**Portable spot welder: product brief**

**Who needs it and why**
- Body shops and duct makers join thin steel sheets on the car or on site, where the work can't go to a fixed machine.
- They need a hand-held tool that one person carries, clamps on the sheets and welds with.

**Work**
- Two steel sheets of 0.5 to 1.25 mm each.
- Short-circuit current at least 4.5 kA.
- Tip force at least 800 N, adjustable, for no more than 200 N from the hand.
- Tips reach at least 120 mm past the body and open at least 20 mm.
- At least 4 mm of total tip wear can be taken up.
- A one-second weld every minute, all day.

**Size**
- No wider than 120 mm over everything, for wheel arches and ducts.
- No more than 13 kg without the cord.

**Must fit**
- 230 V, 50 Hz, from an IEC 60309 socket, 32 A, 2P+E.
- The trade's 16 mm round arms and M8 screw-in tips. Users line these up with common hand tools.

**Surroundings and safety**
- Sparks, grinding dust and knocks. No water or compressed air at the work.
- Current stops when the hand lets go.
- Earthed, to IEC 62135-1.

**Business**
- 4,000 a year.
- A middle-priced tool: cost matters, but it must last in a trade workshop.
- We are a general maker of electrical workshop tools. We have machining, sheet-metal, finishing and assembly shops, and the usual suppliers of castings, forgings, pressings, mouldings, windings, cut sheet and standard parts.

## Design

**What the numbers ask for**

I design for 900 N at the tips, to leave a margin over the 800 N asked. In this layout the tips stand about 171 mm ahead of the upper arm's pivot, so closing them takes 900 × 0.171 = 154 N m. The current is thousands of amperes at little more than a volt, so every millimetre of conductor counts. The socket gives 32 A, which limits the transformer.

**Where the transformer goes**

A transformer on the floor would make the hand tool light. But 2 m of lead means 4 m of copper there and back. At 95 mm² that is 0.74 mΩ, which drops 3.3 V at 4.5 kA, more than twice the voltage I intend to make. So the transformer goes in the hand. As it is the heaviest thing there, it also serves as the frame: an aluminium housing is bolted to each end by four M5 tie rods through the core.

**162 turns to one**

One secondary turn and 162 primary turns give 230 / 162 = 1.42 V. The centre limb is 35 mm high and 111 mm long, about 3,770 mm² of iron, and runs at 1.70 T. With 150 turns I would get 1.53 V, but 1.83 T, which is too near saturation. I expect about 5,500 A with the tips shorted, which draws 5,500 / 162 = 34 A.

The secondary is 45 × 4 mm copper bar, at 31 A/mm². Closed core rings would mean threading the turns through two 51 × 17 mm windows. Instead each 0.5 mm layer is two stamped halves, pushed in from the sides round finished windings. Alternate layers are turned over so that their joints lap. The core weighs about 6 kg, and its 87 mm width sets the 90 mm body.

**Turning a hand's push into 900 N**

A plain lever giving 800 N from a 200 N hand would be 800 × 171 / 200 = 684 mm long. A toggle does it with a 179 mm lever. The lever has a 15 mm crank between its two pins and rides on two links of 24.2 mm centres. Its nose pushes a bolt that rocks the upper tong's holder about the front pivot. Set for 900 N, the crank ends its stroke about 1° past the line from nose pin to rear pivot, so the tool stays shut. The lever lands on an adjustable stop screw.

A toggle fixes travel, not force. The spring of tongs and frame, estimated at 132 N/mm, turns the last travel into force. The user sets it by moving the pressure bolt through the holder's lug with two jam nuts. The bolt can run out 7.5 mm before its thick thread leaves the lug's rear face.

No return spring is fitted. Disc springs press on each pivot with about 460 N, by estimate three times what holds the lever up. With greased pins that is to be tested.

**The load path at full force**

At full force the toggle's line passes about 36 mm from the front pivot, so it carries 154 N m / 36 mm, or about 4.3 kN.

- **Pins, 8 mm:** about 5 kN at the front pivot, in double shear, is 50 MPa.
- **Pressure bolt:** 2.4 kN acts across its eye, 17 mm behind the rear nut. An M10 root would see over 700 MPa. The M14 × 1.5 root sees about 230 MPa in bending and 30 MPa along it. The front end stays M10. A rolled thread of this size endures only about ±50 MPa, and each weld swings it by up to ±130, so the bolt would crack in time. It needs a thicker root, of about M20 × 1.5, with lug and nut to suit.
- **Holder's lug:** 140 N m on a 41 × 14.5 mm root is about 97 MPa, against a yield of 185 for A356-T6. A cove right across the rear of the root eases the corner.
- **Tongs:** 900 N × 144 mm on a 16 mm rod is 322 MPa. Plain copper would take a set, so tongs and tips are CuCr1Zr with a yield of 400 MPa. Their fatigue life when warm must still be worked out.

**Keeping the welding current out of the frame**

The upper tong lies between the aluminium holder and a brass clamp. A 95 mm² braid joins the clamp to the secondary, so the holder can rock.

The lower tong must not touch the housing, or the frame would short the output. It lies in a 2 mm PPS half shell in the floor. A brass clamp, brazed to the secondary, presses on it from above. A 1.5 mm laminate plate separates that clamp from the steel retainer. The M6 screws pass through 9.5 mm holes in the brass, with 1.75 mm of air all round.

**Keeping the mains in**

Polyester 1.5 mm thick boxes the primary in. Former and barrier are 50 mm wide over a 37 mm coil, which lengthens the path over the surface. The earth core ends on its own screw in the rear cover, and the tie rods carry earth to the front housing.

The switch wires run in a groove in the fixed handle and down a well in its nose, clear of the links. The switch is a 50 A toggle that springs back to off from either side.

The coil's thermal cut-out can't guard the braid, which a long hold heats first, at about 17 K a second. Ten seconds would add 170 K, enough to burn the user or start a fire. So a potted timer with a 40 A triac is screwed inside the rear cover, ahead of the switch. It ends each weld after one second at most. It then blocks the next for 59 times as long as the weld lasted. It must also wait until the switch has been let go, but that isn't in the model yet and has to go into the timer's specification. The braid sheds its heat into the clamps with a time constant of about 17 s, so after a full weld and its pause less than 1 K of the 17 K is left. If the triac fails shorted, letting go still stops the current.

**How the pieces are made at 4,000 a year**

- **Housing, cover, holder, lever and fixed handle:** gravity die-cast A356-T6, then machined and painted. This volume pays for permanent dies. They ask for 1 to 1.5° of draft and stock on the working faces.
- **Laminations, casing and straps:** stamped. The casing is then folded.
- **Secondary and tongs:** bent from bar and rod, so they need straight ends past each bend.
- **Brass clamps:** forged with a flat back, then milled on the grooved face.
- **Links, retainer and clamp bars:** laser-cut steel, zinc plated.
- **Pressure bolt and pivot pins:** headed, with rolled threads.
- **Guard, insulator and switch plate:** routed from phenolic sheet.
- **Half shell:** moulded.
- **Coil's box and the liners:** cut from polyester sheet; former and barrier are also folded.
- **Tips, wooden grip and its rod:** turned.

The wound coil, braid, switch, timer, gland, cord and plug, dowels, springs, screws and nuts are bought.

**Order of assembly**

1. Braze the bottom clamp to the secondary, nest the boxed coil inside it, and close the core round both.
2. Slide on the casing. Screw the braid to the top clamp and the secondary.
3. Offer up the front housing with its half shell, then the rear cover with its timer, and tighten the tie rods.
4. Fit insulator, retainer, guard and lower tong, then tighten the floor screws.
5. Fit upper tong, holder and front pivot, then the lever with its links and bolt.
6. Fit the fixed handle on the rear pivot and screw its foot down.
7. Add switch, carrying handle and tips. Set the force and test.

**Check against the brief**

- **Sheets of 0.5 to 1.25 mm:** pairs are 1 to 2.5 mm thick, and 1 mm of bolt travel moves the tips nearly 4 mm, so its 7.5 mm covers them. Weld quality is to be tested.
- **4.5 kA:** to be tested; estimated at 5.5 kA.
- **800 N for a 200 N hand:** lug and tongs stay below yield at 900 N. The hand force is estimated at 105 N with greased pins and is to be tested.
- **Reach 120 mm:** met, 137 mm from the guard's screw heads.
- **Opening 20 mm:** met. Set for 900 N, the tips stand about 28 mm apart with the lever raised 50°.
- **4 mm of wear:** to be tested; estimated at 5 mm. Near the end of the travel the stop screw must be lowered as well.
- **A weld a minute:** to be tested. The coil is rated 1.5 kVA at 50% duty, or 1.06 kVA continuous. Against 7.8 kVA when shorted that allows (1.06 / 7.8)² = 1.8%, or one second in 55. The timer allows one in 60.
- **Width 120 mm:** met, 107 mm over pivot pin and strap screws.
- **13 kg:** met; the pieces add up to about 11 kg. To be weighed.
- **32 A socket:** 34 A for a second should not trip it. Switch-on surge is to be tested.
- **16 mm arms, M8 tips, hand tools:** met. A 5 mm key frees both tongs, but it reaches the two screws behind the lug only with the bolt run out 4 mm or more.
- **Stops on release:** met by the switch's spring.
- **IEC 62135-1, earthing, sparks, dust and knocks:** to be tested.
- **Lasting in a trade workshop:** not shown. The bolt must change first, then the whole load path needs an endurance test.
- **Cost:** not costed; suppliers' prices at 4,000 a year are needed before release.

The timer is made to order, so its cut-off and its pause must be proved with the switch held down before release.

Some weak spots stay open. The lower tong is clamped through plastic, so its screws need retightening now and then, unless springs under their heads can keep up the force. Too much run-out bends the tongs, from about 900 × 400 / 322 = 1,120 N, so the tool needs a force gauge. A fixed limit on the bolt would keep it from taking up wear. The holder's lug is close to its fatigue limit at full force and needs an endurance test, and a thicker root if it cracks. The secondary's lower leg is only 0.7 mm from the core, 0.5 mm of it polyester, which is enough for 1.4 V.

design.py (build123d, millimetres) builds the pieces and their assembly, and ends with product, the parts list, where each made piece names the folder of its shop programs. Part 1 of 2:

FILE: design.py
"""Portable spot welder, 230 V, 1.5 kVA. x = 0 is the face of the front housing that the transformer is bolted to."""
from functools import cache
from math import acos, atan2, cos, degrees, radians, sin, tan

from build123d import *


PITCH = {4: 0.7, 5: 0.8, 6: 1, 8: 1.25, 10: 1.5, 12: 0.75, 14: 1.5, 16: 1.5}
CLEAR = {4: 4.5, 5: 5.5, 6: 6.6, 10: 10.5, 12: 12.5, 14: 14.5}
DRAFT, STOCK, COVER_STOCK = 1.5, 1, 2.5  # of the castings
WIDTH, HEIGHT = 90, 106
SIDE, MID = WIDTH / 2, HEIGHT / 2

TONG_GRADE = "CuCr1Zr (RWMA class 2), drawn and aged, yield 400 MPa"
CAST_GRADE = "A356-T6, yield 185 MPa"

# Transformer: 162 turns to 1 give 1.42 V at 1.7 T, and about 5,500 A across the tips, which draws 34 A
CORE_STEEL = "electrical steel M400-50A"  # fully annealed, with insulated faces
CORE_L, CORE_W, CORE_H, CORE_R, LEAF, MOUTH_R = 112, 87, 104, 2, 0.5, 1
LIMB, TUNNEL_W, TUNNEL_H, STAGGER, COIL_PLAY, FLANK_PLAY = 35, 51, 17, 12, 0.15, 0.25
TIE_Y, TIE_Z, TIE_L, TIE_END = 37, 44, 140, 130
COIL_W, COIL_T, LEAD_D, LEAD_Y = 37, 9, 3, 30  # six layers of 27 turns, 1.28 over the enamel, build 36.3 x 8.5 with crossover, interlayers and tape
LINER_W, LINER_T, LINER_OVER, BARRIER_T = 50, 0.5, 2, 1.5  # creepage from the winding: 10 mm to the secondary, 8 to the core
BAR_W, BAR_T, BAR_REAR, BAR_R, BAR_EDGE_R = 45, 4, 131, 16, 1
TAIL_X, POST_X, POST_R, POST_END, POST_SCREW_Z = -27, -33, 6, 64, 71
WRAP_LIP, LIP_RAMP, WRAP_FLANGE, FLANGE_H = 10, 17, 12, 101
WRAP_T, WRAP_R, WRAP_L, NOTCH_W = 1, 0.5, CORE_L - 0.8, 6
STACK_L, STACK_X = CORE_L - WRAP_T, (CORE_L + WRAP_T) / 2  # leaves are counted to this length within one leaf
FORMER = (STACK_L + 2, LIMB + 2 * COIL_PLAY, BARRIER_T)  # inside length, height and corner radius
BAR_RISE = FORMER[1] / 2 + COIL_T + 2 * BARRIER_T + COIL_PLAY + BAR_T / 2
BAR_LOW, BAR_HIGH = MID - BAR_RISE, MID + BAR_RISE
LEAD_X = FORMER[0] / 2 + BARRIER_T + COIL_T - LEAD_D

# Front housing
TOE_X, TOE_Z, FRONT_X, KNEE_Z, CHEEK_X, CHEEK_TOP, CHEEK_UNDER = -74, 17, -54, 34, 24, 140, 106.5
CHEEK_Y, WALL_Y, LEDGE_Z, EDGE_R, HOUSING_DRAFT = 23, 30.5, 105, 2.5, 1
FLOOR_Z = 16.5
PIVOT_Z, FRONT_PIVOT_X, REAR_PIVOT_X = 130.5, -45, 14.5
PIN_D, PIVOT_SEAT_D, KEY = 8, 11, 5
PIVOT_D, PIVOT_HEAD_D, PIVOT_SHANK, PIVOT_L, KEY_DEPTH = PIN_D - 0.08, PIVOT_SEAT_D - 0.08, 65, 78, 3.5
PRESS_D, RUN_D = PIN_D - 0.02, PIN_D + 0.05  # reamed for ISO 8734 dowels
# Each pin's head slides in the near cheek. Its nut, through a disc spring outside, draws what it carries against a shim on the far cheek.
SHIM_D, SHIM_T, DISC_IN, DISC_OUT, DISC_T, DISC_FITTED = 14, 0.5, 6.2, 12.5, 0.7, 0.85  # 460 N, three times what holds the lever up
PAD_Y = CHEEK_Y - SHIM_T
PIVOT_HEAD_H = SIDE - PAD_Y
STRAP_X, STRAP_SCREW_Z = -20.5, (120, 134)
GUARD_T, GUARD_TOP, GUARD_FOOT, GUARD_R, GUARD_HOLE, GUARD_SCREW_Y, GUARD_SCREW_Z = 2, 96, 2, 8, 18, 36, 10

# Rear cover
FLANGE_X, COVER_END, SCALLOP_Y, SCALLOP_Z, SCALLOP_R, COVER_R, COVER_END_R = 122, 168, 31, 38, 6, 7, 5
COVER_WALL, COVER_ROOF, GLAND_WALL, EARTH_X, EARTH_Z, WIRE_X, WIRE_D = 4, 10, 8, 156, 28, 136, 10
TIMER_X, TIMER_Y, TIMER_Z, TIMER_SCREW_Z = (137, COVER_END - COVER_WALL), (-36, -14), (23.5, 49.5), (30, 43)  # beside the earth screw, under the neutral wire

# Tongs of the standard 16 mm rod, and their tips
ROD_D, ROD_R, LOWER_Z, LOWER_RISE, LOWER_END_X, LOWER_L, LOWER_STUB = 16, 20, 18, 2, -31, 187, 42
UPPER_END_X, UPPER_CORNER_X, UPPER_STUB, UPPER_BEND = 20, -159, 38, 81
TIP_D, TIP_L, TIP_FLATS, TIP_FLAT_L = 12, 13.5, 10, 5
TIP_STUD, TIP_NECK_D, TIP_NECK_L, ROD_CHAMFER = 12, 6.2, 2, 0.5

# Lower clamp. Its screws, at 6 N m, bend the floor to 70 MPa, and to 130 with the weld force
LOWER_CLAMP_X, LOWER_CLAMP_Z, LOWER_CLAMP_HOLE = (-72, -15), (20.5, 34), 9.5
RETAINER_X, RETAINER_W, RETAINER_T, INSULATOR_T, INSULATOR_EDGE = (-72, -30), 48, 6, 1.5, 12
FLOOR_SCREW_X, FLOOR_SCREW_Y, FLOOR_SEAT = (-61, -37), 14.5, 6.5
SADDLE_D, SADDLE_X, SADDLE_RIM, PEG_X, PEG_D, PEG_L = 20, (-42, 13), -2, 7, 6, 3  # about the tong's end
RETAINER_Z = LOWER_CLAMP_Z[1] + INSULATOR_T

# Tong holder and top clamp, about the front pivot
TILT, TONG_DROP, CLAMP_GAP, CLAMP_T = 12.5, 15, 0.5, 13.5
HOLDER_X, HOLDER_Y, CLAMP_Y, DECK_Z, PAD_R = (-25.5, 21), 20.5, 21.5, (1.5, 7.5), 8
LUG_X, LUG_TOP, LUG_SHOULDER, LUG_CROWN_Y, GUSSET_L, GUSSET_Y, GUSSET_H = (-11.5, 3), 38.5, (18, 34.5), 7, 11, 5, 14
COVE_L, COVE_H, COVE_TOE = 5, 8.5, DECK_Z[1] - 0.3  # a quarter ellipse at the lug's root, where the toggle bends it
FRONT_SCREW, CLAMP_SCREW_L = (-18, 13, -5.5), (25, 35)
REAR_SCREW = (13, 16, 5.5)  # behind the cove; set for work, a key passes between the lug and the lever's nose
BOLT_Z, EYE_X, BOLT_L = 25.5, 21.5, 52
EYE_D, EYE_L, ROOT_D, ROOT_L, ROOT_SINK = 15, 14, 14, 26, 9  # the bolt's thick root, which ends inside the lug
BOLT_WIRE, THREAD_OUT = 13, 2.5
CLAMP_UNDER = -TONG_DROP - CLAMP_GAP - CLAMP_T
BRAID_W, BRAID_T, BRAID_R, BRAID_PITCH, BRAID_LOOP_Z = 24, 6, 7.5, 3.5, 65
BRAID_SCREW_X, BRAID_SCREW_Y, STRIP_L, STRIP_W, STRIP_T = -2, 16.5, 46, 12, 5
BACKING_T = 6

# Lever, about the pin in its nose
LEVER_L, LEVER_Y, LEVER_RIM, LEVER_TOP_R, LEVER_RISE = 179, 14, (-9.5, -2.5), 4, 17
LEVER_ROOF, LEVER_IN_Y = 3, 10.7
NOSE_R, EAR_Y, EAR_END, FORK_Y, FORK_L = 10, 14.5, 33, 8, 10
EAR_R, BOSS_R, BOSS_Y, CHANNEL_X = 8, 6, 17, 21
CRANK, LINK_L, LINK_W, LINK_T = 15, 24.2, 16, 5
LINK_Y = PAD_Y - LINK_T
RUN_OUT, LIFT, PRESS = 4, 72, 25.6

# Fixed handle
HANDLE_Y, HANDLE_TOP, HANDLE_UNDER, HANDLE_KNEE_X, HANDLE_NOSE_R, HUB_R, ARCH_R = 9.75, 150, 136.5, 27, 7.5, 6.5, 12
COLUMN_X, FOOT_X, FOOT_Y, FOOT_H, FOOT_SCREW_Y, FOOT_SEAT = (129, 145), 143, 23.5, 11, 16.5, 5.5
GROOVE_Y, GROOVE_Z, GROOVE_END, NIB_X, NIB_R = 5.5, 141.5, 141.5, (56, 101), 1.3
SNOUT_X, SNOUT_Z, SNOUT_R, WELL_X, WIRE_Y = (-1, 15), 138, 5, (2, 10), 2.2  # the wires' closed way past the pivot
SLEEVE_Z, SLEEVE_BORE = (HEIGHT - COVER_ROOF - 3, GROOVE_Z + 1), 9
SHOULDER_X, SHOULDER_Z = (19, 22.5, 26), (134, 140)
SPOT_D, FOOT_PLAY = 14, 1  # the foot is slotted for the length of the core
STOP_X, STOP_BOSS_R, STOP_BOSS_TOP, STOP_L = 153, 6.5, 131, 35
STOP_FACE_X, FOOT_SEAT_D, SEAT_D = COLUMN_X[1] + 0.2, 10, 10.5  # seats of the M5 and M6 socket heads

# Carrying handle and switch
STRAP_W, STRAP_T, STRAP_FOOT, GRIP_X, GRIP_Z, GRIP_D, GRIP_BORE = 18, 3, 111, -11, 214, 17, 8.5
GRIP_L, CLIP_Y, CLIP_D, CLIP_T, GROOVE_W, ROD_OVER = WIDTH - 0.4, SIDE + STRAP_T + 0.1, 7, 0.9, 1, 3.5
SWITCH_Z, TOGGLE_END = 115.5, 58
PLATE_W, PLATE_H, PLATE_T, PLATE_RISE, PLATE_SCREW_Y = 76, 20, 4, 1.5, 31
SWITCH_W, SWITCH_H, SWITCH_DEPTH, SHROUD, BUSH_D, BUSH_L, TOGGLE_X, TOGGLE_THROW = 40, 13, 16, 6, 12, 11, 33, 12

X, Y, Z = Vector(1, 0, 0), Vector(0, 1, 0), Vector(0, 0, 1)
UP = (Align.CENTER, Align.CENTER, Align.MIN)
DOWN = (Align.CENTER, Align.CENTER, Align.MAX)
CUT = Mode.SUBTRACT


def polar(length, angle):
    return Vector(length * cos(radians(angle)), 0, length * sin(radians(angle)))


def bearing(start, end):
    return degrees(atan2(end.Z - start.Z, end.X - start.X))


def apex(start, end, near, far):
    """The point that lies near from start and far from end, on the left of the line between them."""
    base = (end - start).length
    return start + polar(near, bearing(start, end) + degrees(acos((near**2 + base**2 - far**2) / (2 * near * base))))


def slope(length, angle=DRAFT):
    return length * tan(radians(angle))


def lower_z(x):
    return LOWER_Z + slope(LOWER_END_X - x, LOWER_RISE)


def pair(x, y, z):
    return [Vector(x, -y, z), Vector(x, y, z)]


def on(point, way):
    return Location(Plane(point, z_dir=way))


def flat(point):
    return point.X, point.Z


# The toggle as it stands, with the pressure bolt wound in, and set for work and locked just past centre.
# The spring of the tongs sets the force, and the rest of the bolt's travel takes up the wear of the tips. All four pins are greased.
FRONT_PIVOT, REAR_PIVOT = Vector(FRONT_PIVOT_X, 0, PIVOT_Z), Vector(REAR_PIVOT_X, 0, PIVOT_Z)
HOLDER = Pos(FRONT_PIVOT) * Rot(0, TILT, 0)
NOSE_PIN = (HOLDER * Pos(EYE_X, 0, BOLT_Z)).position
LINK_PIN = apex(NOSE_PIN, REAR_PIVOT, CRANK, LINK_L)
LINK_ANGLE = bearing(REAR_PIVOT, LINK_PIN)
LOWER = Pos(LOWER_END_X, 0, LOWER_Z) * Rot(0, LOWER_RISE, 0)
LEVER = Pos(NOSE_PIN) * Rot(0, -LEVER_RISE, 0)
EAR_ANGLE = bearing(NOSE_PIN, LINK_PIN) - LEVER_RISE
EAR = polar(CRANK, EAR_ANGLE)
SET_EYE = Vector(EYE_X + RUN_OUT, 0, BOLT_Z)
SET_EAR = SET_EYE + polar(CRANK, EAR_ANGLE + LEVER_RISE + TILT - PRESS)
LOCKED_TILT = bearing(Vector(), SET_EAR) - bearing(FRONT_PIVOT, apex(FRONT_PIVOT, REAR_PIVOT, SET_EAR.length, LINK_L))
LOCKED_NOSE = FRONT_PIVOT + SET_EYE.rotate(Axis.Y, LOCKED_TILT)
LOCKED_RISE = LEVER_RISE + TILT - PRESS - LOCKED_TILT
STOP_TOP = LOCKED_NOSE.Z + (NOSE_R - LEVER_ROOF) / cos(radians(LOCKED_RISE)) + slope(STOP_X + 3 - LOCKED_NOSE.X, LOCKED_RISE)

# Hole patterns
TIES = [p for z in (MID - TIE_Z, MID + TIE_Z) for p in pair(0, TIE_Y, z)]
FLOOR_SCREWS = [p for x in FLOOR_SCREW_X for p in pair(x, FLOOR_SCREW_Y, 0)]
CLAMP_SCREWS = pair(*FRONT_SCREW) + pair(*REAR_SCREW)
BRAID_SCREWS = pair(BRAID_SCREW_X, BRAID_SCREW_Y, CLAMP_UNDER)
POST_SCREWS = pair(POST_X - BAR_T / 2, BRAID_SCREW_Y, POST_SCREW_Z)
PEG = X * (LOWER_END_X + PEG_X - slope(SADDLE_D / 2 + PEG_L / 2, LOWER_RISE))
GUARD_SCREWS = pair(TOE_X, GUARD_SCREW_Y, GUARD_SCREW_Z)
PLATE_SCREWS = pair(CHEEK_X, PLATE_SCREW_Y, SWITCH_Z)
FOOT_SCREWS = pair((COLUMN_X[0] + FOOT_X + 1) / 2, FOOT_SCREW_Y, HEIGHT)
TIMER_SCREWS = [Vector(COVER_END, sum(TIMER_Y) / 2, z) for z in TIMER_SCREW_Z]
STRAP_SCREWS = {s: [Vector(STRAP_X, s * SIDE, z) for z in STRAP_SCREW_Z] for s in (-1, 1)}
PIVOTS = [p - Y * SIDE for p in (FRONT_PIVOT, REAR_PIVOT)]
TIE_TAP, STRAP_TAP, SMALL_TAP, EARTH_TAP, STOP_TAP, TIP_TAP = 13, 11, 10, 7, 10, 14  # thread depths
STOP_RELIEF = STOP_BOSS_TOP - STOP_TAP - HEIGHT


def bore(places, way, d, depth):
    with Locations(*[on(p, way) for p in places]):
        Cylinder(d / 2, depth, align=UP, mode=CUT)


def tap(places, way, size, depth):
    bore(places, way, size, depth)
    bore(places, way, size - PITCH[size], depth + 2 * PITCH[size])


def block(xs, half, zs, mode=Mode.ADD):
    with Locations((sum(xs) / 2, 0, sum(zs) / 2)):
        Box(abs(xs[1] - xs[0]), 2 * half, abs(zs[1] - zs[0]), mode=mode)


def relief(z, d, width):
    with BuildSketch(Plane.XZ) as groove:
        with Locations((d / 2 + 2, z)):
            Rectangle(4, width)
    revolve(groove.sketch, Axis.Z, mode=CUT)


def both_sides(*points):
    Polygon(*points, *[(-u, v) for u, v in points[::-1]], align=None)


@cache
def housing_casting():
    """Parted at the core's face; side cores leave both flanks flat."""
    fall = lambda x: slope(abs(x - STOCK), HOUSING_DRAFT)
    with BuildPart() as casting:
        with BuildSketch(Plane.XZ):
            Polygon((STOCK, -STOCK - fall(TOE_X)), (STOCK, HEIGHT - STOCK), (CHEEK_X, HEIGHT - STOCK + fall(CHEEK_X)), (CHEEK_X, CHEEK_TOP - fall(CHEEK_X)), (STOCK, CHEEK_TOP),
                    (FRONT_X, CHEEK_TOP - fall(FRONT_X)), (FRONT_X, KNEE_Z), (TOE_X, TOE_Z), (TOE_X, -STOCK), align=None)
        extrude(amount=SIDE, both=True)
        fillet([e for e in casting.edges() if e.center().Z > CHEEK_TOP - 2 and abs(e.center().X - STOCK) > 1
                or abs(e.center().Y) > SIDE - 1 and e.center().X <= FRONT_X], EDGE_R)
        with BuildSketch(Plane.YZ.offset(STOCK)) as room:
            both_sides((WALL_Y, FLOOR_Z), (WALL_Y, LEDGE_Z), (CHEEK_Y - 2 * STOCK, LEDGE_Z), (CHEEK_Y - 2 * STOCK, CHEEK_TOP + 5))
            fillet(room.vertices().filter_by(lambda v: abs(v.X) > CHEEK_Y), 2)
        extrude(amount=2 - TOE_X, both=True, taper=-HOUSING_DRAFT, mode=CUT)
    return casting.part


def make_front_housing():
    with BuildPart() as housing:
        add(housing_casting())
        block((0, CHEEK_X + 1), WIDTH, (-1, CHEEK_UNDER), CUT)
        block((TOE_X - 1, CHEEK_X), WIDTH, (-5, 0), CUT)
        block((TOE_X, CHEEK_X + 1), CHEEK_Y, (LEDGE_Z - 1, CHEEK_TOP + 1), CUT)
        tap(TIES, -X, 5, TIE_TAP)
        tap(PLATE_SCREWS, -X, 4, SMALL_TAP)
        tap(GUARD_SCREWS, X, 4, SMALL_TAP)
        for s, places in STRAP_SCREWS.items():
            tap(places, -Y * s, 5, STRAP_TAP)
        bore(PIVOTS, Y, PIN_D, WIDTH)
        bore(PIVOTS, Y, PIVOT_SEAT_D, SIDE)
        bore([(1, 0, lower_z(1))], polar(1, 180 - LOWER_RISE), SADDLE_D, 2 - TOE_X)  # seat of the saddle
        bore(FLOOR_SCREWS, Z, CLEAR[6], FLOOR_Z + 1)
        bore(FLOOR_SCREWS, Z, SEAT_D, FLOOR_SEAT)
        bore([PEG], Z, PEG_D + 0.5, FLOOR_Z)
    return housing.part


@cache
def cover_room():
    """The hollow over the windings, with bosses for the gland and the earth screw"""
    with BuildPart() as room:
        with BuildSketch(Plane.YZ.offset(CORE_L - STOCK)) as cross:
            with Locations((0, MID)):
                Rectangle(WIDTH - 2 * COVER_WALL - 1, 2 * (SCALLOP_Z - COVER_WALL))
            with Locations((0, MID - (COVER_ROOF - COVER_WALL - 1) / 2)):
                Rectangle(2 * (SCALLOP_Y - COVER_WALL), HEIGHT - COVER_ROOF - COVER_WALL - 1)
            fillet(cross.vertices(), 4)
        extrude(amount=COVER_END - COVER_WALL - CORE_L + STOCK, taper=DRAFT)
        fillet(room.faces().sort_by(Axis.X)[-1].edges(), 2)
        for x, z, d in ((COVER_END - GLAND_WALL, MID, 25), (EARTH_X, EARTH_Z, 10)):
            with BuildSketch(Plane.YZ.offset(x)):
                with Locations((0, z)):
                    Circle(d / 2)
            extrude(amount=COVER_END - x, taper=-2 * DRAFT, mode=CUT)
    return room.part


@cache
def cover_casting():
    face, rise = Plane.YZ.offset(CORE_L - STOCK), COVER_STOCK
    with BuildPart() as casting:
        with BuildSketch(face) as cross:
            with Locations((0, MID)):
                Rectangle(WIDTH, 2 * SCALLOP_Z)
            with Locations((0, MID + rise / 2)):
                Rectangle(2 * SCALLOP_Y, HEIGHT + rise)
            fillet(cross.vertices().filter_by(lambda v: abs(v.X) == SCALLOP_Y and abs(v.Y - MID) == SCALLOP_Z), SCALLOP_R)
            fillet(cross.vertices().filter_by(lambda v: abs(v.X) == SIDE or abs(v.Y - MID) >= MID), COVER_R)
        extrude(amount=COVER_END - CORE_L + STOCK, taper=DRAFT)
        fillet(casting.faces().sort_by(Axis.X)[-1].edges(), COVER_END_R)
        with BuildSketch(face):
            with Locations((0, MID + rise / 2)):
                RectangleRounded(WIDTH, HEIGHT + rise, 1.5)
        extrude(amount=FLANGE_X - CORE_L + STOCK, taper=DRAFT)
        add(cover_room(), mode=CUT)
    return casting.part


def make_rear_cover():
    with BuildPart() as cover:
        add(cover_casting())
        block((CORE_L - 2, CORE_L), WIDTH, (-1, 2 * HEIGHT), CUT)
        block((0, COVER_END), WIDTH, (HEIGHT, 2 * HEIGHT), CUT)
        bore([p + X * CORE_L for p in TIES], X, CLEAR[5], FLANGE_X - CORE_L + 1)
        bore(FOOT_SCREWS, -Z, 5, COVER_ROOF + 3)
        bore([(WIRE_X, 0, HEIGHT)], -Z, WIRE_D, COVER_ROOF + 3)
        bore([(COVER_END, 0, MID)], -X, 16, GLAND_WALL)  # M16 x 1.5 for the cable gland
        tap([(EARTH_X, 0, EARTH_Z)], X, 4, EARTH_TAP)
        bore(TIMER_SCREWS, -X, CLEAR[4], COVER_WALL + 1)
    return cover.part


def lug_room():
    """Behind the lug, whose face runs into the deck in a cove from flank to flank"""
    with BuildPart() as room:
        with BuildSketch(Plane.XZ):
            with Locations((LUG_X[1] + COVE_L, COVE_TOE + COVE_H)):
                Ellipse(COVE_L, COVE_H)
                Rectangle(2 * COVE_L, LUG_TOP, align=(Align.CENTER, Align.MIN))
        extrude(amount=SIDE, both=True)
    return room.part

@cache
def holder_casting():
    """Parted through the pivot, so that the lug's faces come out flat."""
    under = -TONG_DROP + CLAMP_GAP - 1.5 * STOCK
    lug = [(HOLDER_Y, under), (HOLDER_Y, DECK_Z[1]), LUG_SHOULDER, (LUG_CROWN_Y, LUG_TOP)]
    with BuildPart() as casting:
        for half_width, deck, end, face in zip((HOLDER_Y, CLAMP_Y), DECK_Z, HOLDER_X, LUG_X):
            for corners, reach, radius in (([(half_width, under), (half_width, deck)], end, 2), (lug, face, 5)):
                with BuildSketch(Plane.YZ) as outline:
                    both_sides(*corners)
                    fillet(outline.vertices().filter_by(lambda v: v.Y in (deck, LUG_SHOULDER[1], LUG_TOP) and (corners is not lug or v.Y > BOLT_Z)), radius)
                coved = reach == LUG_X[1]
                half = extrude(amount=reach + coved * COVE_L, taper=DRAFT, mode=Mode.PRIVATE)
                half = half - lug_room() if coved else half
                add(half.fillet(1.2, half.edges().filter_by(lambda e: abs(e.center().X - reach) < 0.01 and e.center().Z > (COVE_TOE + COVE_H if coved else under) + 1)))
        with BuildSketch(Plane.YZ.offset(LUG_X[0])):
            both_sides((GUSSET_Y, 0), (GUSSET_Y / 2, GUSSET_H))
        with BuildSketch(Plane.YZ.offset(LUG_X[0] - GUSSET_L)):
            both_sides((GUSSET_Y / 1.5, 0), (GUSSET_Y / 1.5, 0.5))
        loft()
        with BuildSketch(Plane.XZ):
            Circle(PAD_R)
        extrude(amount=CHEEK_Y + 2 * STOCK, both=True)
        with BuildSketch(Plane.YZ):
            Rectangle(2 * PAD_Y + 2.5 * STOCK, HEIGHT)
        extrude(amount=SIDE, both=True, taper=DRAFT, mode=Mode.INTERSECT)
    return casting.part

def make_tong_holder():
    with BuildPart() as holder:
        add(holder_casting())
        block((-50, 50), WIDTH, (-TONG_DROP + CLAMP_GAP, -50), CUT)
        block((-50, 50), PAD_Y, (-50, 50), Mode.INTERSECT)
        bore([(-50, 0, -TONG_DROP)], X, ROD_D, 100)  # seat for a 16 mm tong
        bore([(0, -SIDE, 0)], Y, PIN_D, WIDTH)
        bore([(LUG_X[0], 0, BOLT_Z)], X, CLEAR[10], LUG_X[1] - LUG_X[0])
        bore([(LUG_X[1], 0, BOLT_Z)], -X, CLEAR[ROOT_D], ROOT_SINK)
        bore(CLAMP_SCREWS, -Z, CLEAR[6], 2 * TONG_DROP)
        bore(CLAMP_SCREWS, Z, SEAT_D, 10)
    return holder.part


@cache
def lever_room():
    """The channel that closes over the fixed handle, and the fork for the pressure bolt."""
    deep = 30
    with BuildPart() as room:
        for xs, half, top in (((CHANNEL_X, LEVER_L + 5), LEVER_IN_Y, NOSE_R - LEVER_ROOF), ((-NOSE_R - 5, FORK_L), FORK_Y, NOSE_R + 2), ((0, CHANNEL_X + 6), FORK_Y, NOSE_R - LEVER_ROOF)):
            with BuildSketch(Plane.XY.offset(-deep)):
                with Locations((sum(xs) / 2, 0)):
                    RectangleRounded(xs[1] - xs[0] + 2 * slope(deep), 2 * (half + slope(deep)), 3)
            core = extrude(amount=deep + top, taper=DRAFT, mode=Mode.PRIVATE)
            add(core.fillet(1.5, core.edges().group_by(Axis.Z)[-1]) if half == LEVER_IN_Y else core)
    return room.part


def drafted(profile, half, radius):
    """A side view, half wide at z = 0 and drafted up and down from there, with rounded top edges."""
    with BuildPart() as body:
        with BuildSketch(Plane.YZ) as section:
            both_sides((half - slope(30), -30), (half, 0), (half - slope(NOSE_R), NOSE_R))
            fillet(section.vertices().group_by(Axis.Y)[-1], radius)
        extrude(amount=LEVER_L, both=True)
        extrude(profile, amount=half + 1, both=True, mode=Mode.INTERSECT)
    return body.part


@cache
def lever_casting():
    with BuildSketch(Plane.XZ) as arm:
        Polygon((5, LEVER_RIM[0]), (LEVER_L, LEVER_RIM[1]), (LEVER_L, 0), (LEVER_L - 1, NOSE_R), (5, NOSE_R), align=None)
        fillet(arm.vertices().group_by(Axis.Y)[-1].sort_by(Axis.X)[-1], LEVER_TOP_R)
    with BuildSketch(Plane.XZ) as ear:
        Circle(NOSE_R)
        with Locations(flat(EAR)):
            Circle(EAR_R)
        Polygon((0, 0), (EAR_END, 0), (FORK_L + 2, NOSE_R), (0, NOSE_R), align=None)
        make_hull()
    with BuildSketch(Plane.XZ) as boss:
        with Locations(flat(EAR)):
            Circle(BOSS_R)
        with Locations((EAR.X, 0)):
            Circle(BOSS_R + 0.5)
        make_hull()
    with BuildPart() as casting:
        add(drafted(boss.sketch, BOSS_Y, 1.5))
        add(drafted(arm.sketch, LEVER_Y, LEVER_TOP_R))
        add(drafted(ear.sketch, EAR_Y, 1.5))
        add(lever_room(), mode=CUT)
    return casting.part


def make_lever():
    with BuildPart() as lever:
        add(lever_casting())
        bore([-Y * SIDE, EAR - Y * SIDE], Y, PRESS_D, WIDTH)  # both dowels are pressed in
    return lever.part


@cache
def handle_groove():
    """The groove for the switch wires, with ribs that pinch them, and the well that leads them down ahead of the pivot."""
    top = HANDLE_TOP + 5
    with BuildPart() as groove:
        for xs, floor in (((WELL_X[0], GROOVE_END), GROOVE_Z), ((WELL_X[0], SHOULDER_X[1]), SNOUT_Z - 1.5), (WELL_X, PIVOT_Z - HANDLE_NOSE_R - 2)):
            with BuildSketch(Plane.XY.offset(top)):
                with Locations((sum(xs) / 2, 0)):
                    RectangleRounded(xs[1] - xs[0], 2 * GROOVE_Y, 3)
            extrude(amount=floor - top, taper=2)
        with Locations(*[p for x in NIB_X for p in pair(x, GROOVE_Y, GROOVE_Z)]):
            Cone(NIB_R + slope(top - GROOVE_Z, 2), NIB_R, top - GROOVE_Z, align=UP, mode=CUT)
    return groove.part


@cache
def handle_casting():
    """Parted down its middle."""
    base, chin = HEIGHT - 1.5 * STOCK, (REAR_PIVOT_X + 3.5, PIVOT_Z - HANDLE_NOSE_R)
    with BuildPart() as casting:
        with BuildSketch(Plane.XZ) as side:
            Polygon(chin, (HANDLE_KNEE_X + 2, HANDLE_UNDER), (COLUMN_X[0], HANDLE_UNDER), (COLUMN_X[0], base), (COLUMN_X[1], base), (COLUMN_X[1], HANDLE_TOP),
                    (HANDLE_KNEE_X, HANDLE_TOP), (SNOUT_X[1], SNOUT_Z), (SNOUT_X[0], SNOUT_Z), (SNOUT_X[0], chin[1]), align=None)
            fillet(side.vertices().group_by(Axis.X)[0], SNOUT_R)
            for corner, radius in (((COLUMN_X[0], HANDLE_UNDER), ARCH_R), ((COLUMN_X[1], HANDLE_TOP), 4), (chin, HANDLE_NOSE_R)):
                fillet(side.vertices().sort_by_distance((*corner, 0))[0], radius)
        extrude(amount=HANDLE_Y, both=True, taper=DRAFT)
        fillet(casting.edges().filter_by(lambda e: abs(e.center().Y) > HANDLE_Y - 0.01 and e.center().Z > HEIGHT and e.center().X > HANDLE_KNEE_X + 5), 1.5)
        with BuildSketch(Plane.XZ):
            with Locations((COLUMN_X[0], base)):
                Rectangle(FOOT_X - COLUMN_X[0] + 1, HEIGHT + FOOT_H - base + 0.5, align=Align.MIN)
        foot = extrude(amount=FOOT_Y, both=True, taper=DRAFT, mode=Mode.PRIVATE)
        add(foot.fillet(1, foot.edges().filter_by(lambda e: abs(e.center().Y) > FOOT_Y - 0.01 and e.center().Z > HEIGHT)))
        with BuildSketch(Plane.XZ):
            with Locations((COLUMN_X[1] - 2, base)):
                Rectangle(STOP_X + STOP_BOSS_R - COLUMN_X[1] + 2, STOP_BOSS_TOP + STOCK - base, align=Align.MIN)
        boss = extrude(amount=STOP_BOSS_R, both=True, taper=DRAFT, mode=Mode.PRIVATE)
        add(boss.fillet(STOP_BOSS_R - 1, [e for e in boss.edges() if e.center().X > STOP_X and abs(e.center().Y) > STOP_BOSS_R - 0.1]))
        with BuildSketch(Plane.XZ):
            with Locations(flat(REAR_PIVOT)):
                Circle(HUB_R + 0.3)
        extrude(amount=LINK_Y + STOCK, both=True, taper=DRAFT)
        with BuildSketch(Plane.XZ):  # the shoulders behind the links
            Polygon((SHOULDER_X[1], SHOULDER_Z[0]), (SHOULDER_X[2], SHOULDER_Z[0]), (SHOULDER_X[2], SHOULDER_Z[1]), (SHOULDER_X[0], SHOULDER_Z[1]), align=None)
        extrude(amount=CHEEK_Y - 1, both=True, taper=DRAFT)
        add(handle_groove(), mode=CUT)
    return casting.part


def make_fixed_handle():
    with BuildPart() as handle:
        add(handle_casting())
        block((0, COVER_END), WIDTH, (0, HEIGHT), CUT)
        bore(PIVOTS[1:], Y, PIN_D, WIDTH)
        for way in (-Y, Y):
            bore([REAR_PIVOT + way * LINK_Y], way, SPOT_D, CHEEK_Y)
        for z, width, radius in ((0, CLEAR[5], 2.5), (FOOT_SEAT, FOOT_SEAT_D, FOOT_SEAT_D / 2 - 0.01)):
            with BuildSketch(*[Plane(p + Z * z) for p in FOOT_SCREWS]):
                RectangleRounded(width + 2 * FOOT_PLAY, width, radius)
            extrude(amount=FOOT_H, mode=CUT)
        bore([(WIRE_X, 0, HEIGHT)], Z, WIRE_D, HANDLE_TOP - HEIGHT)
        block((STOP_FACE_X, COVER_END), WIDTH, (STOP_BOSS_TOP, HANDLE_TOP), CUT)
        bore([(STOP_X, 0, STOP_BOSS_TOP)], -Z, 5, STOP_TAP)
        bore([(STOP_X, 0, HEIGHT)], Z, CLEAR[5], STOP_RELIEF)
    return handle.part


def forging(xs, half, back, face):
    """A brass block, drafted from its flat back, with stock on the face that is grooved."""
    way = 1 if face > back else -1
    with BuildPart() as blank:
        with BuildSketch(Plane.XY.offset(back)):
            with Locations((sum(xs) / 2, 0)):
                RectangleRounded(xs[1] - xs[0], 2 * half, 2.5)
        extrude(amount=face - back + way * 1.5 * STOCK, taper=2 * DRAFT)
        fillet(blank.edges().group_by(Axis.Z)[-1 if way > 0 else 0], 1.5)
    return blank.part


def top_clamp_forging():
    return forging(HOLDER_X, CLAMP_Y, CLAMP_UNDER, CLAMP_UNDER + CLAMP_T)


def bottom_clamp_forging():
    return forging(LOWER_CLAMP_X, BAR_W / 2, LOWER_CLAMP_Z[1], LOWER_CLAMP_Z[0])


def make_top_clamp():
    with BuildPart() as clamp:
        add(top_clamp_forging())
        block((-50, 50), WIDTH, (CLAMP_UNDER + CLAMP_T, 0), CUT)
        bore([(HOLDER_X[0], 0, -TONG_DROP)], X, ROD_D, 100)  # seat for a 16 mm tong
        bore(CLAMP_SCREWS, -Z, 6, 50)
        bore(BRAID_SCREWS, Z, 5, CLAMP_T)
    return clamp.part


def make_bottom_clamp():
    """Brazed on the secondary's lower end; the floor screws pass clear of it"""
    with BuildPart() as clamp:
        add(bottom_clamp_forging())
        block((TOE_X, 0), WIDTH, (0, LOWER_CLAMP_Z[0]), CUT)
        block((TAIL_X, 0), WIDTH, (0, BAR_LOW + BAR_T / 2), CUT)
        bore([LOWER.position], polar(1, 180 - LOWER_RISE), ROD_D, 50)  # seat for a 16 mm tong
        with Locations(LOWER):
            Sphere(ROD_D / 2, rotation=(0, 90, 0), mode=CUT)
        bore(FLOOR_SCREWS, Z, LOWER_CLAMP_HOLE, RETAINER_Z)
    return clamp.part


def make_saddle():
    """A half shell that insulates the lower tong from its seat in the floor"""
    with BuildPart() as saddle:
        with BuildSketch(Plane.XY.offset(SADDLE_RIM)):
            with Locations((sum(SADDLE_X) / 2, 0)):
                Rectangle(SADDLE_X[1] - SADDLE_X[0], 2 * SADDLE_D)
        extrude(amount=-SADDLE_D, taper=DRAFT)
        Cylinder(SADDLE_D / 2, WIDTH, rotation=(0, 90, 0), mode=Mode.INTERSECT)
        with Locations((PEG_X, 0, -SADDLE_D / 2 - PEG_L)):
            Cone(PEG_D / 2 - 0.1, PEG_D / 2, PEG_L + 1, align=UP)
        Cylinder(ROD_D / 2, WIDTH, rotation=(0, 90, 0), mode=CUT)
    return saddle.part


def plate(outline, thickness):
    with BuildPart() as piece:
        extrude(outline, amount=thickness)
    return piece.part


def clamp_outline(xs, width, hole):
    with BuildSketch() as outline:
        with Locations((sum(xs) / 2, 0)):
            RectangleRounded(xs[1] - xs[0], width, 3)
        with Locations(*FLOOR_SCREWS):
            Circle(hole / 2, mode=CUT)
    return outline.sketch


def make_retainer():
    return plate(clamp_outline(RETAINER_X, RETAINER_W, 6), RETAINER_T)


def make_insulator():
    """It reaches two screw diameters past each hole's centre, and overhangs the retainer all round."""
    xs = FLOOR_SCREW_X[0] - INSULATOR_EDGE, FLOOR_SCREW_X[1] + INSULATOR_EDGE
    return plate(clamp_outline(xs, 2 * (FLOOR_SCREW_Y + INSULATOR_EDGE), CLEAR[6]), INSULATOR_T)


def make_braid_bar(hole=CLEAR[5], thickness=STRIP_T):
    with BuildSketch() as outline:
        RectangleRounded(STRIP_W, STRIP_L, 2)
        with Locations(*pair(0, BRAID_SCREW_Y, 0)):
            Circle(hole / 2, mode=CUT)
    return plate(outline.sketch, thickness)


def make_backing_bar():
    """Tapped M5; it backs the secondary's soft upper end"""
    return make_braid_bar(5, BACKING_T)


def make_guard():
    with BuildSketch() as outline:
        both_sides((SIDE, GUARD_FOOT), (SIDE, GUARD_TOP))
        fillet(outline.vertices().group_by(Axis.Y)[-1], GUARD_R)
        fillet(outline.vertices().group_by(Axis.Y)[0], 2)
        with Locations((0, lower_z(TOE_X))):
            Circle(GUARD_HOLE / 2, mode=CUT)
        with Locations(*[(p.Y, p.Z) for p in GUARD_SCREWS]):
            Circle(CLEAR[4] / 2, mode=CUT)
    return plate(outline.sketch, GUARD_T)


def make_switch_plate():
    with BuildSketch() as outline:
        with Locations((0, PLATE_RISE)):
            RectangleRounded(PLATE_W, PLATE_H, 2)
        Circle(CLEAR[BUSH_D] / 2, mode=CUT)
        with Locations(*[(p.Y, 0) for p in PLATE_SCREWS]):
            Circle(CLEAR[4] / 2, mode=CUT)
    return plate(outline.sketch, PLATE_T)


def make_link():
    with BuildSketch() as outline:
        SlotCenterToCenter(LINK_L, LINK_W)
        with GridLocations(LINK_L, 0, 2, 1):
            Circle(RUN_D / 2, mode=CUT)
    return plate(outline.sketch, LINK_T)


def make_strap():
    """Cranked back above the cheek, toward the centre of mass."""
    knee, top, half = Vector(STRAP_X, CHEEK_TOP), Vector(GRIP_X, GRIP_Z), STRAP_W / 2
    way = (top - knee).normalized()
    out = Vector(way.Y, -way.X) * half
    with BuildSketch() as outline:
        with BuildLine():
            Polyline(top - out, knee - X * half, (STRAP_X - half, STRAP_FOOT), (STRAP_X + half, STRAP_FOOT), knee + X * half, top + out)
            ThreePointArc(top + out, top + way * half, top - out)
        make_face()
        fillet(outline.vertices().group_by(Axis.Y)[0], 1)
        with Locations(top):
            Circle(PIN_D / 2 + 0.1, mode=CUT)
        with Locations(*[flat(p) for p in STRAP_SCREWS[1]]):
            Circle(CLEAR[5] / 2, mode=CUT)
    return plate(outline.sketch, STRAP_T)


def make_lamination():
    """Half a layer. Its unequal yokes and its slanted centre limb lap those of the next layer, which is turned over."""
    with BuildSketch() as outline:
        limb, yoke = LIMB / 2, LIMB / 2 + TUNNEL_H
        Polygon((STAGGER, -limb), (TUNNEL_W / 2, -limb), (TUNNEL_W / 2, -yoke), (STAGGER, -yoke), (STAGGER, -CORE_H / 2), (CORE_W / 2, -CORE_H / 2),
                (CORE_W / 2, CORE_H / 2), (-STAGGER, CORE_H / 2), (-STAGGER, yoke), (TUNNEL_W / 2, yoke), (TUNNEL_W / 2, limb), (-STAGGER, limb), align=None)
        fillet(outline.vertices().group_by(Axis.X)[-1], CORE_R)
        fillet(outline.vertices().filter_by(lambda v: abs(v.X) <= STAGGER and abs(v.Y) <= yoke), MOUTH_R)  # lead-ins for the windings
        with Locations((TIE_Y, -TIE_Z), (TIE_Y, TIE_Z)):
            Circle(CLEAR[5] / 2, mode=CUT)
    return plate(outline.sketch, LEAF)


def make_liner():
    with BuildSketch() as outline:
        RectangleRounded(STACK_L + 2 * LINER_OVER, LINER_W, 1)
    return plate(outline.sketch, LINER_T)


def oval(offset, thickness):
    """A ring round the centre limb that starts so far outside the former's bore."""
    with BuildSketch() as outline:
        for out, mode in ((offset + thickness, Mode.ADD), (offset, CUT)):
            RectangleRounded(FORMER[0] + 2 * out, FORMER[1] + 2 * out, FORMER[2] + out, mode=mode)
    return outline.sketch


def make_former():
    """The tube that carries the primary"""
    return plate(oval(0, BARRIER_T), LINER_W)


def make_barrier():
    """A band right round the primary, between it and the secondary"""
    return plate(oval(BARRIER_T + COIL_T, BARRIER_T), LINER_W)


def make_coil_cheek():
    """Closes the primary's flank between former and barrier, with a notch for the lead"""
    with BuildSketch() as outline:
        add(oval(BARRIER_T + FLANK_PLAY, COIL_T - 2 * FLANK_PLAY))
        SlotCenterPoint((LEAD_X + LEAD_D, 0), (LEAD_X, 0), LEAD_D + 2 * FLANK_PLAY, mode=CUT)
    return plate(outline.sketch, BARRIER_T)


def make_wrap():
    """Bare inside. The tie rods clamp its flanges on the front housing's machined face, which earths it, and its lips grip the leaves' cut edges."""
    bend = WRAP_R + WRAP_T
    with BuildPart() as wrap:
        with BuildSketch(Plane.YZ.offset(bend)):
            RectangleRounded(WIDTH, HEIGHT, bend)
            RectangleRounded(WIDTH - 2 * WRAP_T, HEIGHT - 2 * WRAP_T, WRAP_R, mode=CUT)
            with Locations((0, -MID)):
                Rectangle(WIDTH - 2 * WRAP_LIP, 10, mode=CUT)
        extrude(amount=WRAP_L - bend)
        with BuildSketch(Plane((WRAP_L, 0, -MID), x_dir=Y, z_dir=Z)):  # the lips' slanted ends ride up on the core's round corners
            both_sides((SIDE - bend, 0), (SIDE - WRAP_LIP, LIP_RAMP))
        extrude(amount=WRAP_T, mode=CUT)
        with BuildSketch():
            with Locations((WRAP_L / 2, 0)):
                RectangleRounded(WRAP_L, WIDTH, bend)
                RectangleRounded(WRAP_L - 2 * WRAP_T, WIDTH - 2 * WRAP_T, WRAP_R, mode=CUT)
            Rectangle(2 * bend, WIDTH, mode=Mode.INTERSECT)
            Rectangle(2 * bend, WIDTH - 2 * WRAP_FLANGE, mode=CUT)
        extrude(amount=FLANGE_H / 2, both=True)
        with Locations(*[Z * z for z in (-TIE_Z, 0, TIE_Z)]):
            Box(2 * bend, WIDTH, NOTCH_W, mode=CUT)
    return wrap.part


def make_secondary():
    """One turn of 45 x 4 copper bar with rounded edges"""
    with BuildPart() as turn:
        with BuildLine(Plane.XZ):
            FilletPolyline((TAIL_X, BAR_LOW), (BAR_REAR, BAR_LOW), (BAR_REAR, BAR_HIGH), (POST_X, BAR_HIGH), (POST_X, POST_END), radius=(BAR_R, BAR_R, POST_R))
        with BuildSketch(Plane.YZ.offset(TAIL_X)):
            with Locations((0, BAR_LOW)):
                RectangleRounded(BAR_W, BAR_T, BAR_EDGE_R)
        sweep()
        bore(POST_SCREWS, X, CLEAR[5], BAR_T)
    return turn.part

def make_tong(length, stub, bend):
    """The shank runs from the origin along -x, and the stub turns up."""
    # 900 N bends it to 320 MPa, four fifths of TONG_GRADE's yield
    corner = Vector(-length, 0, 0)
    way = polar(1, 180 - bend)
    with BuildPart() as tong:
        with BuildLine():
            FilletPolyline((0, 0, 0), corner, corner + way * stub, radius=ROD_R)
        with BuildSketch(Plane.YZ):
            Circle(ROD_D / 2)
        sweep()
        chamfer(tong.faces().filter_by(GeomType.PLANE).edges(), ROD_CHAMFER)
        tap([corner + way * stub], -way, 8, TIP_TAP)
    return tong.part


def make_upper_tong():
    return make_tong(UPPER_END_X - UPPER_CORNER_X, UPPER_STUB, UPPER_BEND)


def make_lower_tong():
    return make_tong(LOWER_L, LOWER_STUB, 90)


def make_tip():
    with BuildPart() as tip:
        Cylinder(TIP_D / 2, TIP_L - TIP_D / 2, align=UP)
        with Locations((0, 0, TIP_L - TIP_D / 2)):
            Sphere(TIP_D / 2)
        Cylinder(4, TIP_STUD, align=DOWN)  # M8
        chamfer(tip.edges().sort_by(Axis.Z)[0], 0.8)
        relief(-TIP_NECK_L / 2, TIP_NECK_D, TIP_NECK_L)
        with Locations(*pair(0, TIP_FLATS / 2 + 1, 0)):
            Box(TIP_D, 2, TIP_FLAT_L, align=UP, mode=CUT)
    return tip.part

def make_pressure_bolt():
    """The toggle pushes across its eye and bends its root, whose thread is rolled up from the wire."""
    with BuildPart() as bolt:
        Cylinder(EYE_D / 2, EYE_L)
        chamfer(bolt.edges().sort_by(Axis.Z)[0], 0.5)
        for d, length in ((ROOT_D, ROOT_L), (10, BOLT_L)):  # M14 x 1.5 and M10
            Cylinder(d / 2, length, align=UP)
            chamfer(bolt.edges().sort_by(Axis.Z)[-1], 1)
        relief((EYE_L + THREAD_OUT) / 2, BOLT_WIRE, THREAD_OUT)
        bore([-Y * EYE_D], Y, RUN_D, 2 * EYE_D)
    return bolt.part


def make_pivot_pin():
    with BuildPart() as pin:
        Cylinder(PIVOT_HEAD_D / 2, PIVOT_HEAD_H, align=UP)
        chamfer(pin.edges().sort_by(Axis.Z)[-1], 0.5)
        Cylinder(PIVOT_D / 2, PIVOT_SHANK, align=DOWN)
        chamfer(pin.edges().sort_by(Axis.Z)[0], 0.9)
        Cylinder(3, PIVOT_L, align=DOWN)  # M6
        with BuildSketch(Plane.XY.offset(PIVOT_HEAD_H)):
            RegularPolygon(KEY / 2, 6, major_radius=False)
        extrude(amount=-KEY_DEPTH, mode=CUT)
    return pin.part


def make_grip():
    with BuildPart() as grip:
        Cylinder(GRIP_D / 2, GRIP_L)
        chamfer(grip.edges().filter_by(GeomType.CIRCLE), 0.5)
        Hole(GRIP_BORE / 2)
    return grip.part


def make_grip_rod():
    with BuildPart() as rod:
        Cylinder(PIN_D / 2, 2 * (CLIP_Y + ROD_OVER))
        chamfer(rod.edges().filter_by(GeomType.CIRCLE), 0.5)
        for s in (-1, 1):
            relief(s * (CLIP_Y + GROOVE_W / 2), CLIP_D, GROOVE_W)  # for a DIN 6799 clip, size 7
    return rod.part


# Bought pieces

def make_braid():
    """A loop from under the top clamp to the secondary's upper end."""
    start, bend = [(HOLDER * Pos(BRAID_SCREW_X + s * STRIP_W / 2, 0, CLAMP_UNDER - BRAID_T / 2)).position for s in (1, -1)]
    front = bend + polar(BRAID_R, 270 - TILT) - X * BRAID_R
    rear_x = POST_X - (BAR_T + BRAID_T) / 2
    with BuildPart() as braid:
        with BuildLine(Plane.XZ) as path:
            Line(flat(start), flat(bend))
            TangentArc(flat(bend), flat(front), tangent=flat(bend - start))
            Line(flat(front), (front.X, BRAID_LOOP_Z))
            TangentArc((front.X, BRAID_LOOP_Z), (rear_x, BRAID_LOOP_Z), tangent=(0, -1))
            Line((rear_x, BRAID_LOOP_Z), (rear_x, POST_SCREW_Z + STRIP_W / 2))
        section = Plane(start, x_dir=Y, z_dir=bend - start)
        with BuildSketch(section):
            Rectangle(BRAID_W, BRAID_T)
        sweep(path=path.line)
        with BuildSketch(Plane.YZ.offset(TOE_X)):  # the weave
            with Locations(Location((0.3, BRAID_LOOP_Z + 4), 55), Location((0.3, BRAID_LOOP_Z + 4), -55)):
                with GridLocations(0, BRAID_PITCH, 1, 17):
                    Rectangle(90, 0.6)
            with Locations((0, BRAID_LOOP_Z + 4)):
                Rectangle(2 * BRAID_W, 64, mode=Mode.INTERSECT)
        extrude(amount=rear_x - BRAID_T - TOE_X, mode=CUT)
        with BuildSketch(section):
            Rectangle(BRAID_W - 1.4, BRAID_T - 1.4)
        sweep(path=path.line)
        with BuildSketch(section):  # the pressed end
            Rectangle(BRAID_W, BRAID_T)
        extrude(amount=STRIP_W)
    return braid.solids().sort_by(SortBy.VOLUME)[-1]


COIL_LEADS = pair(STACK_X + LEAD_X, LEAD_Y, MID)


def make_primary():
    """Taped coil with a sleeved lead on each flank, in the rear cover"""
    with BuildPart() as coil:
        extrude(oval(BARRIER_T + COIL_PLAY, COIL_T - 2 * COIL_PLAY), amount=COIL_W / 2, both=True)
        with Locations((LEAD_X, 0)):
            Cylinder(LEAD_D / 2, 2 * LEAD_Y)
    return coil.part


SWITCH_LEADS = pair(CHEEK_X - SWITCH_DEPTH - SHROUD / 2, WIRE_Y, SWITCH_Z + SWITCH_H / 2)


def make_switch():
    """Its screw terminals are shrouded, as they lie in the open housing"""
    with BuildPart() as switch:
        Box(SWITCH_H, SWITCH_W, SWITCH_DEPTH, align=DOWN)
        Cylinder(BUSH_D / 2, BUSH_L, align=UP)
        Box(SWITCH_H, SWITCH_W - 6, SWITCH_DEPTH + SHROUD, align=DOWN)
        bore([Z * BUSH_L], -Z, 7, 6)
    return switch.part


def make_toggle():
    with BuildPart() as toggle:
        Sphere(3.4)
        Cylinder(2, 7, align=UP)
        with BuildSketch(Plane.XY.offset(6)):
            RectangleRounded(5.5, 8, 1)
        extrude(amount=TOGGLE_END - TOGGLE_X - 6)
    return toggle.part


TIMER_LEADS = [Vector(x, TIMER_Y[1], z) for x, z in ((152, 43), (152, 35), (143, 40))]  # live, neutral, and live to the switch


def make_timer():
    """Potted block that ends each weld and holds off the next; its triac sheds its heat into the rear cover"""
    with BuildPart() as timer:
        with Locations((sum(TIMER_X) / 2, sum(TIMER_Y) / 2, sum(TIMER_Z) / 2)):
            Box(TIMER_X[1] - TIMER_X[0], TIMER_Y[1] - TIMER_Y[0], TIMER_Z[1] - TIMER_Z[0])
        tap([p - X * COVER_WALL for p in TIMER_SCREWS], -X, 4, SMALL_TAP)
    return timer.part


def make_gland():
    with BuildPart() as gland:
        with BuildSketch():
            RegularPolygon(9.5, 6, major_radius=False)
        extrude(amount=3.5)
        Cylinder(8, 8, align=DOWN)
        Cylinder(7.6, 6, align=UP)
        with Locations((0, 0, 5.5)):
            Cylinder(10.6, 19.5, align=UP)
        fillet(gland.edges().sort_by(Axis.Z)[-1], 3)
        Hole(4.75)
    return gland.part


def make_plug():
    with BuildPart() as plug:
        Cone(10, 20, 30, align=UP)
        with Locations(Z * 30):
            Cone(24, 32, 70, align=UP)
        with Locations(Z * 100):  # IEC 60309 shroud, key and pins, 32 A, 2P+E
            Cylinder(57.3 / 2, 46, align=UP)
            Cylinder(25, 46, align=UP, mode=CUT)
            with Locations(Y * 28.5):
                Cylinder(3, 46, align=UP)
            for angle, d in ((90, 8), (210, 6), (330, 6)):
                with PolarLocations(12.5, 1, angle):
                    Cylinder(d / 2, 45, align=UP)
    return plug.part


def make_earth_lug():
    with BuildPart() as lug:
        Cylinder(4, 0.8, align=UP)
        with Locations((0, 7, 0)):
            Box(4, 8, 0.8, align=UP)
        with Locations((0, 9, 0)):
            Box(4, 5, 3.5, align=UP)
        Hole(2.15)
    return lug.part


@cache
def cap_screw(d, length):
    head, key = {5: (8.5, 4), 6: (10, 5)}[d]
    with BuildPart() as screw:
        Cylinder(head / 2, d, align=UP)
        chamfer(screw.edges().sort_by(Axis.Z)[-1], d / 12)
        Cylinder(d / 2, length, align=DOWN)
        with BuildSketch(Plane.XY.offset(d)):
            RegularPolygon(key / 2, 6, major_radius=False)
        extrude(amount=-0.55 * d, mode=CUT)
    return screw.part


@cache
def pan_screw(d, length):
    head, high = {4: (8, 3.1), 5: (9.5, 3.7)}[d]
    with BuildPart() as screw:
        Cylinder(head / 2, high, align=UP)
        fillet(screw.edges().sort_by(Axis.Z)[-1], 0.55 * high)
        Cylinder(d / 2, length, align=DOWN)
        with BuildSketch(Plane.XY.offset(high)):
            Rectangle(d, d / 5)
            Rectangle(d / 5, d)
        extrude(amount=-high / 2, mode=CUT)
    return screw.part


@cache
def nut(d, flats, high):
    with BuildPart() as piece:
        Cylinder(flats / 1.732, high, align=UP)
        chamfer(piece.edges().filter_by(GeomType.CIRCLE), flats / 14)
        with BuildSketch():
            RegularPolygon(flats / 2, 6, major_radius=False)
        extrude(amount=high, mode=Mode.INTERSECT)
        Hole(d / 2)
    return piece.part


@cache
def ring(inside, outside, thickness, mouth=0):
    with BuildSketch() as outline:
        Circle(outside / 2)
        Circle(inside / 2, mode=CUT)
        if mouth:
            Polygon((0, 0), (-outside, mouth), (-outside, -mouth), align=None, mode=CUT)
    return plate(outline.sketch, thickness)


@cache
def disc_spring():
    with BuildPart() as disc:
        with BuildSketch(Plane.XZ):
            Polygon((DISC_IN / 2, 0), (DISC_OUT / 2, DISC_FITTED - DISC_T), (DISC_OUT / 2, DISC_FITTED), (DISC_IN / 2, DISC_T), align=None)
        revolve()
    return disc.part


@cache
def dowel(d, length, align=UP):
    with BuildPart() as pin:
        Cylinder(d / 2, length, align=align)
        chamfer(pin.edges().filter_by(GeomType.CIRCLE), d / 10)
    return pin.part


if __name__ == "__main__":
    lamination, liner, bar, link, strap, tip, pivot = make_lamination(), make_liner(), make_braid_bar(), make_link(), make_strap(), make_tip(), make_pivot_pin()
    layers, cheek = round(STACK_L / LEAF), make_coil_cheek()
    across = lambda x, z=0: Location(Plane((x, 0, z), x_dir=Y, z_dir=X))
    upright = lambda y: Pos(0, y, 0) * Rot(90, 0, 0)
    on_limb = lambda y: Pos(STACK_X, 0, MID) * upright(y)
    upper_tong = HOLDER * Pos(UPPER_END_X, 0, -TONG_DROP) * Rot(180, 0, 0)
    upper_tip = HOLDER * Pos(Vector(UPPER_CORNER_X, 0, -TONG_DROP) + polar(UPPER_STUB, 180 + UPPER_BEND)) * Rot(0, 270 - UPPER_BEND, 0)
    switch_at, plug_at, grip_at = Vector(CHEEK_X, 0, SWITCH_Z), Vector(380, 0, 32), Vector(GRIP_X, 0, GRIP_Z)
    rearward = Rot(0, 90, 0)
    assembly = Compound(children=[
        Pos() * make_front_housing(),  # Front housing-1
        Pos() * make_rear_cover(),  # Rear cover-1
        *[across(WRAP_T + (k + k % 2) * LEAF, MID) * Rot(180 * (k % 2), 0, 0) * Rot(0, 0, turn) * lamination for turn in (0, 180) for k in range(layers)],  # Lamination
        on_limb(0) * make_primary(),  # Primary coil-1
        Pos() * make_secondary(),  # Secondary-1
        *[Pos(STACK_X, 0, z) * liner for z in (BAR_LOW - BAR_T / 2 - LINER_T, BAR_HIGH + BAR_T / 2)],  # Liner
        on_limb(LINER_W / 2) * make_former(),  # Former-1
        *[on_limb(y) * cheek for y in (-COIL_W / 2, COIL_W / 2 + BARRIER_T)],  # Coil cheek
        on_limb(LINER_W / 2) * make_barrier(),  # Barrier-1
        Pos(0, 0, MID) * make_wrap(),  # Wrap-1
        *[on(p + X * FLANGE_X, X) * ring(5.3, 10, 0.6) for p in TIES],  # Tie washer
        *[on(p + X * TIE_END, X) * dowel(5, TIE_L, DOWN) for p in TIES],  # Tie rod
        *[on(p + X * (FLANGE_X + 0.6), X) * nut(5, 8, 6.2) for p in TIES],  # Tie nut
        on((COVER_END, 0, MID), X) * make_gland(),  # Gland-1
        Pos(plug_at) * rearward * make_plug(),  # Plug-1
        on((EARTH_X, 0, EARTH_Z), -X) * ring(4.3, 8, 0.5),  # Earth washer-1
        Pos(EARTH_X - 0.5, 0, EARTH_Z) * Rot(0, -90, 0) * make_earth_lug(),  # Earth lug-1
        on((EARTH_X - 1.3, 0, EARTH_Z), -X) * pan_screw(4, 6),  # Earth screw-1
        Pos() * make_timer(),  # Timer-1
        *[on(p, X) * pan_screw(4, 10) for p in TIMER_SCREWS],  # Timer screw
        Pos() * make_bottom_clamp(),  # Bottom clamp-1
        LOWER * make_saddle(),  # Saddle-1
        LOWER * make_lower_tong(),  # Lower tong-1
        Pos(0, 0, RETAINER_Z - INSULATOR_T) * make_insulator(),  # Insulator-1
        Pos(0, 0, RETAINER_Z) * make_retainer(),  # Retainer-1
        *[on(p + Z * FLOOR_SEAT, -Z) * cap_screw(6, 35) for p in FLOOR_SCREWS],  # Floor screw
        across(TOE_X - GUARD_T) * make_guard(),  # Guard-1
        *[on(p - X * GUARD_T, -X) * pan_screw(4, 10) for p in GUARD_SCREWS],  # Guard screw
        HOLDER * make_tong_holder(),  # Tong holder-1
        HOLDER * make_top_clamp(),  # Top clamp-1
        *[HOLDER * Pos(p) * cap_screw(6, CLAMP_SCREW_L[0]) for p in CLAMP_SCREWS[:2]],  # Front clamp screw
        *[HOLDER * Pos(p) * cap_screw(6, CLAMP_SCREW_L[1]) for p in CLAMP_SCREWS[2:]],  # Rear clamp screw
        upper_tong * make_upper_tong(),  # Upper tong-1
        upper_tip * Rot(0, 0, 20) * tip,  # Tip-1
        LOWER * Pos(-LOWER_L, 0, LOWER_STUB) * Rot(0, 0, -70) * tip,  # Tip-2
        Pos() * make_braid(),  # Braid-1
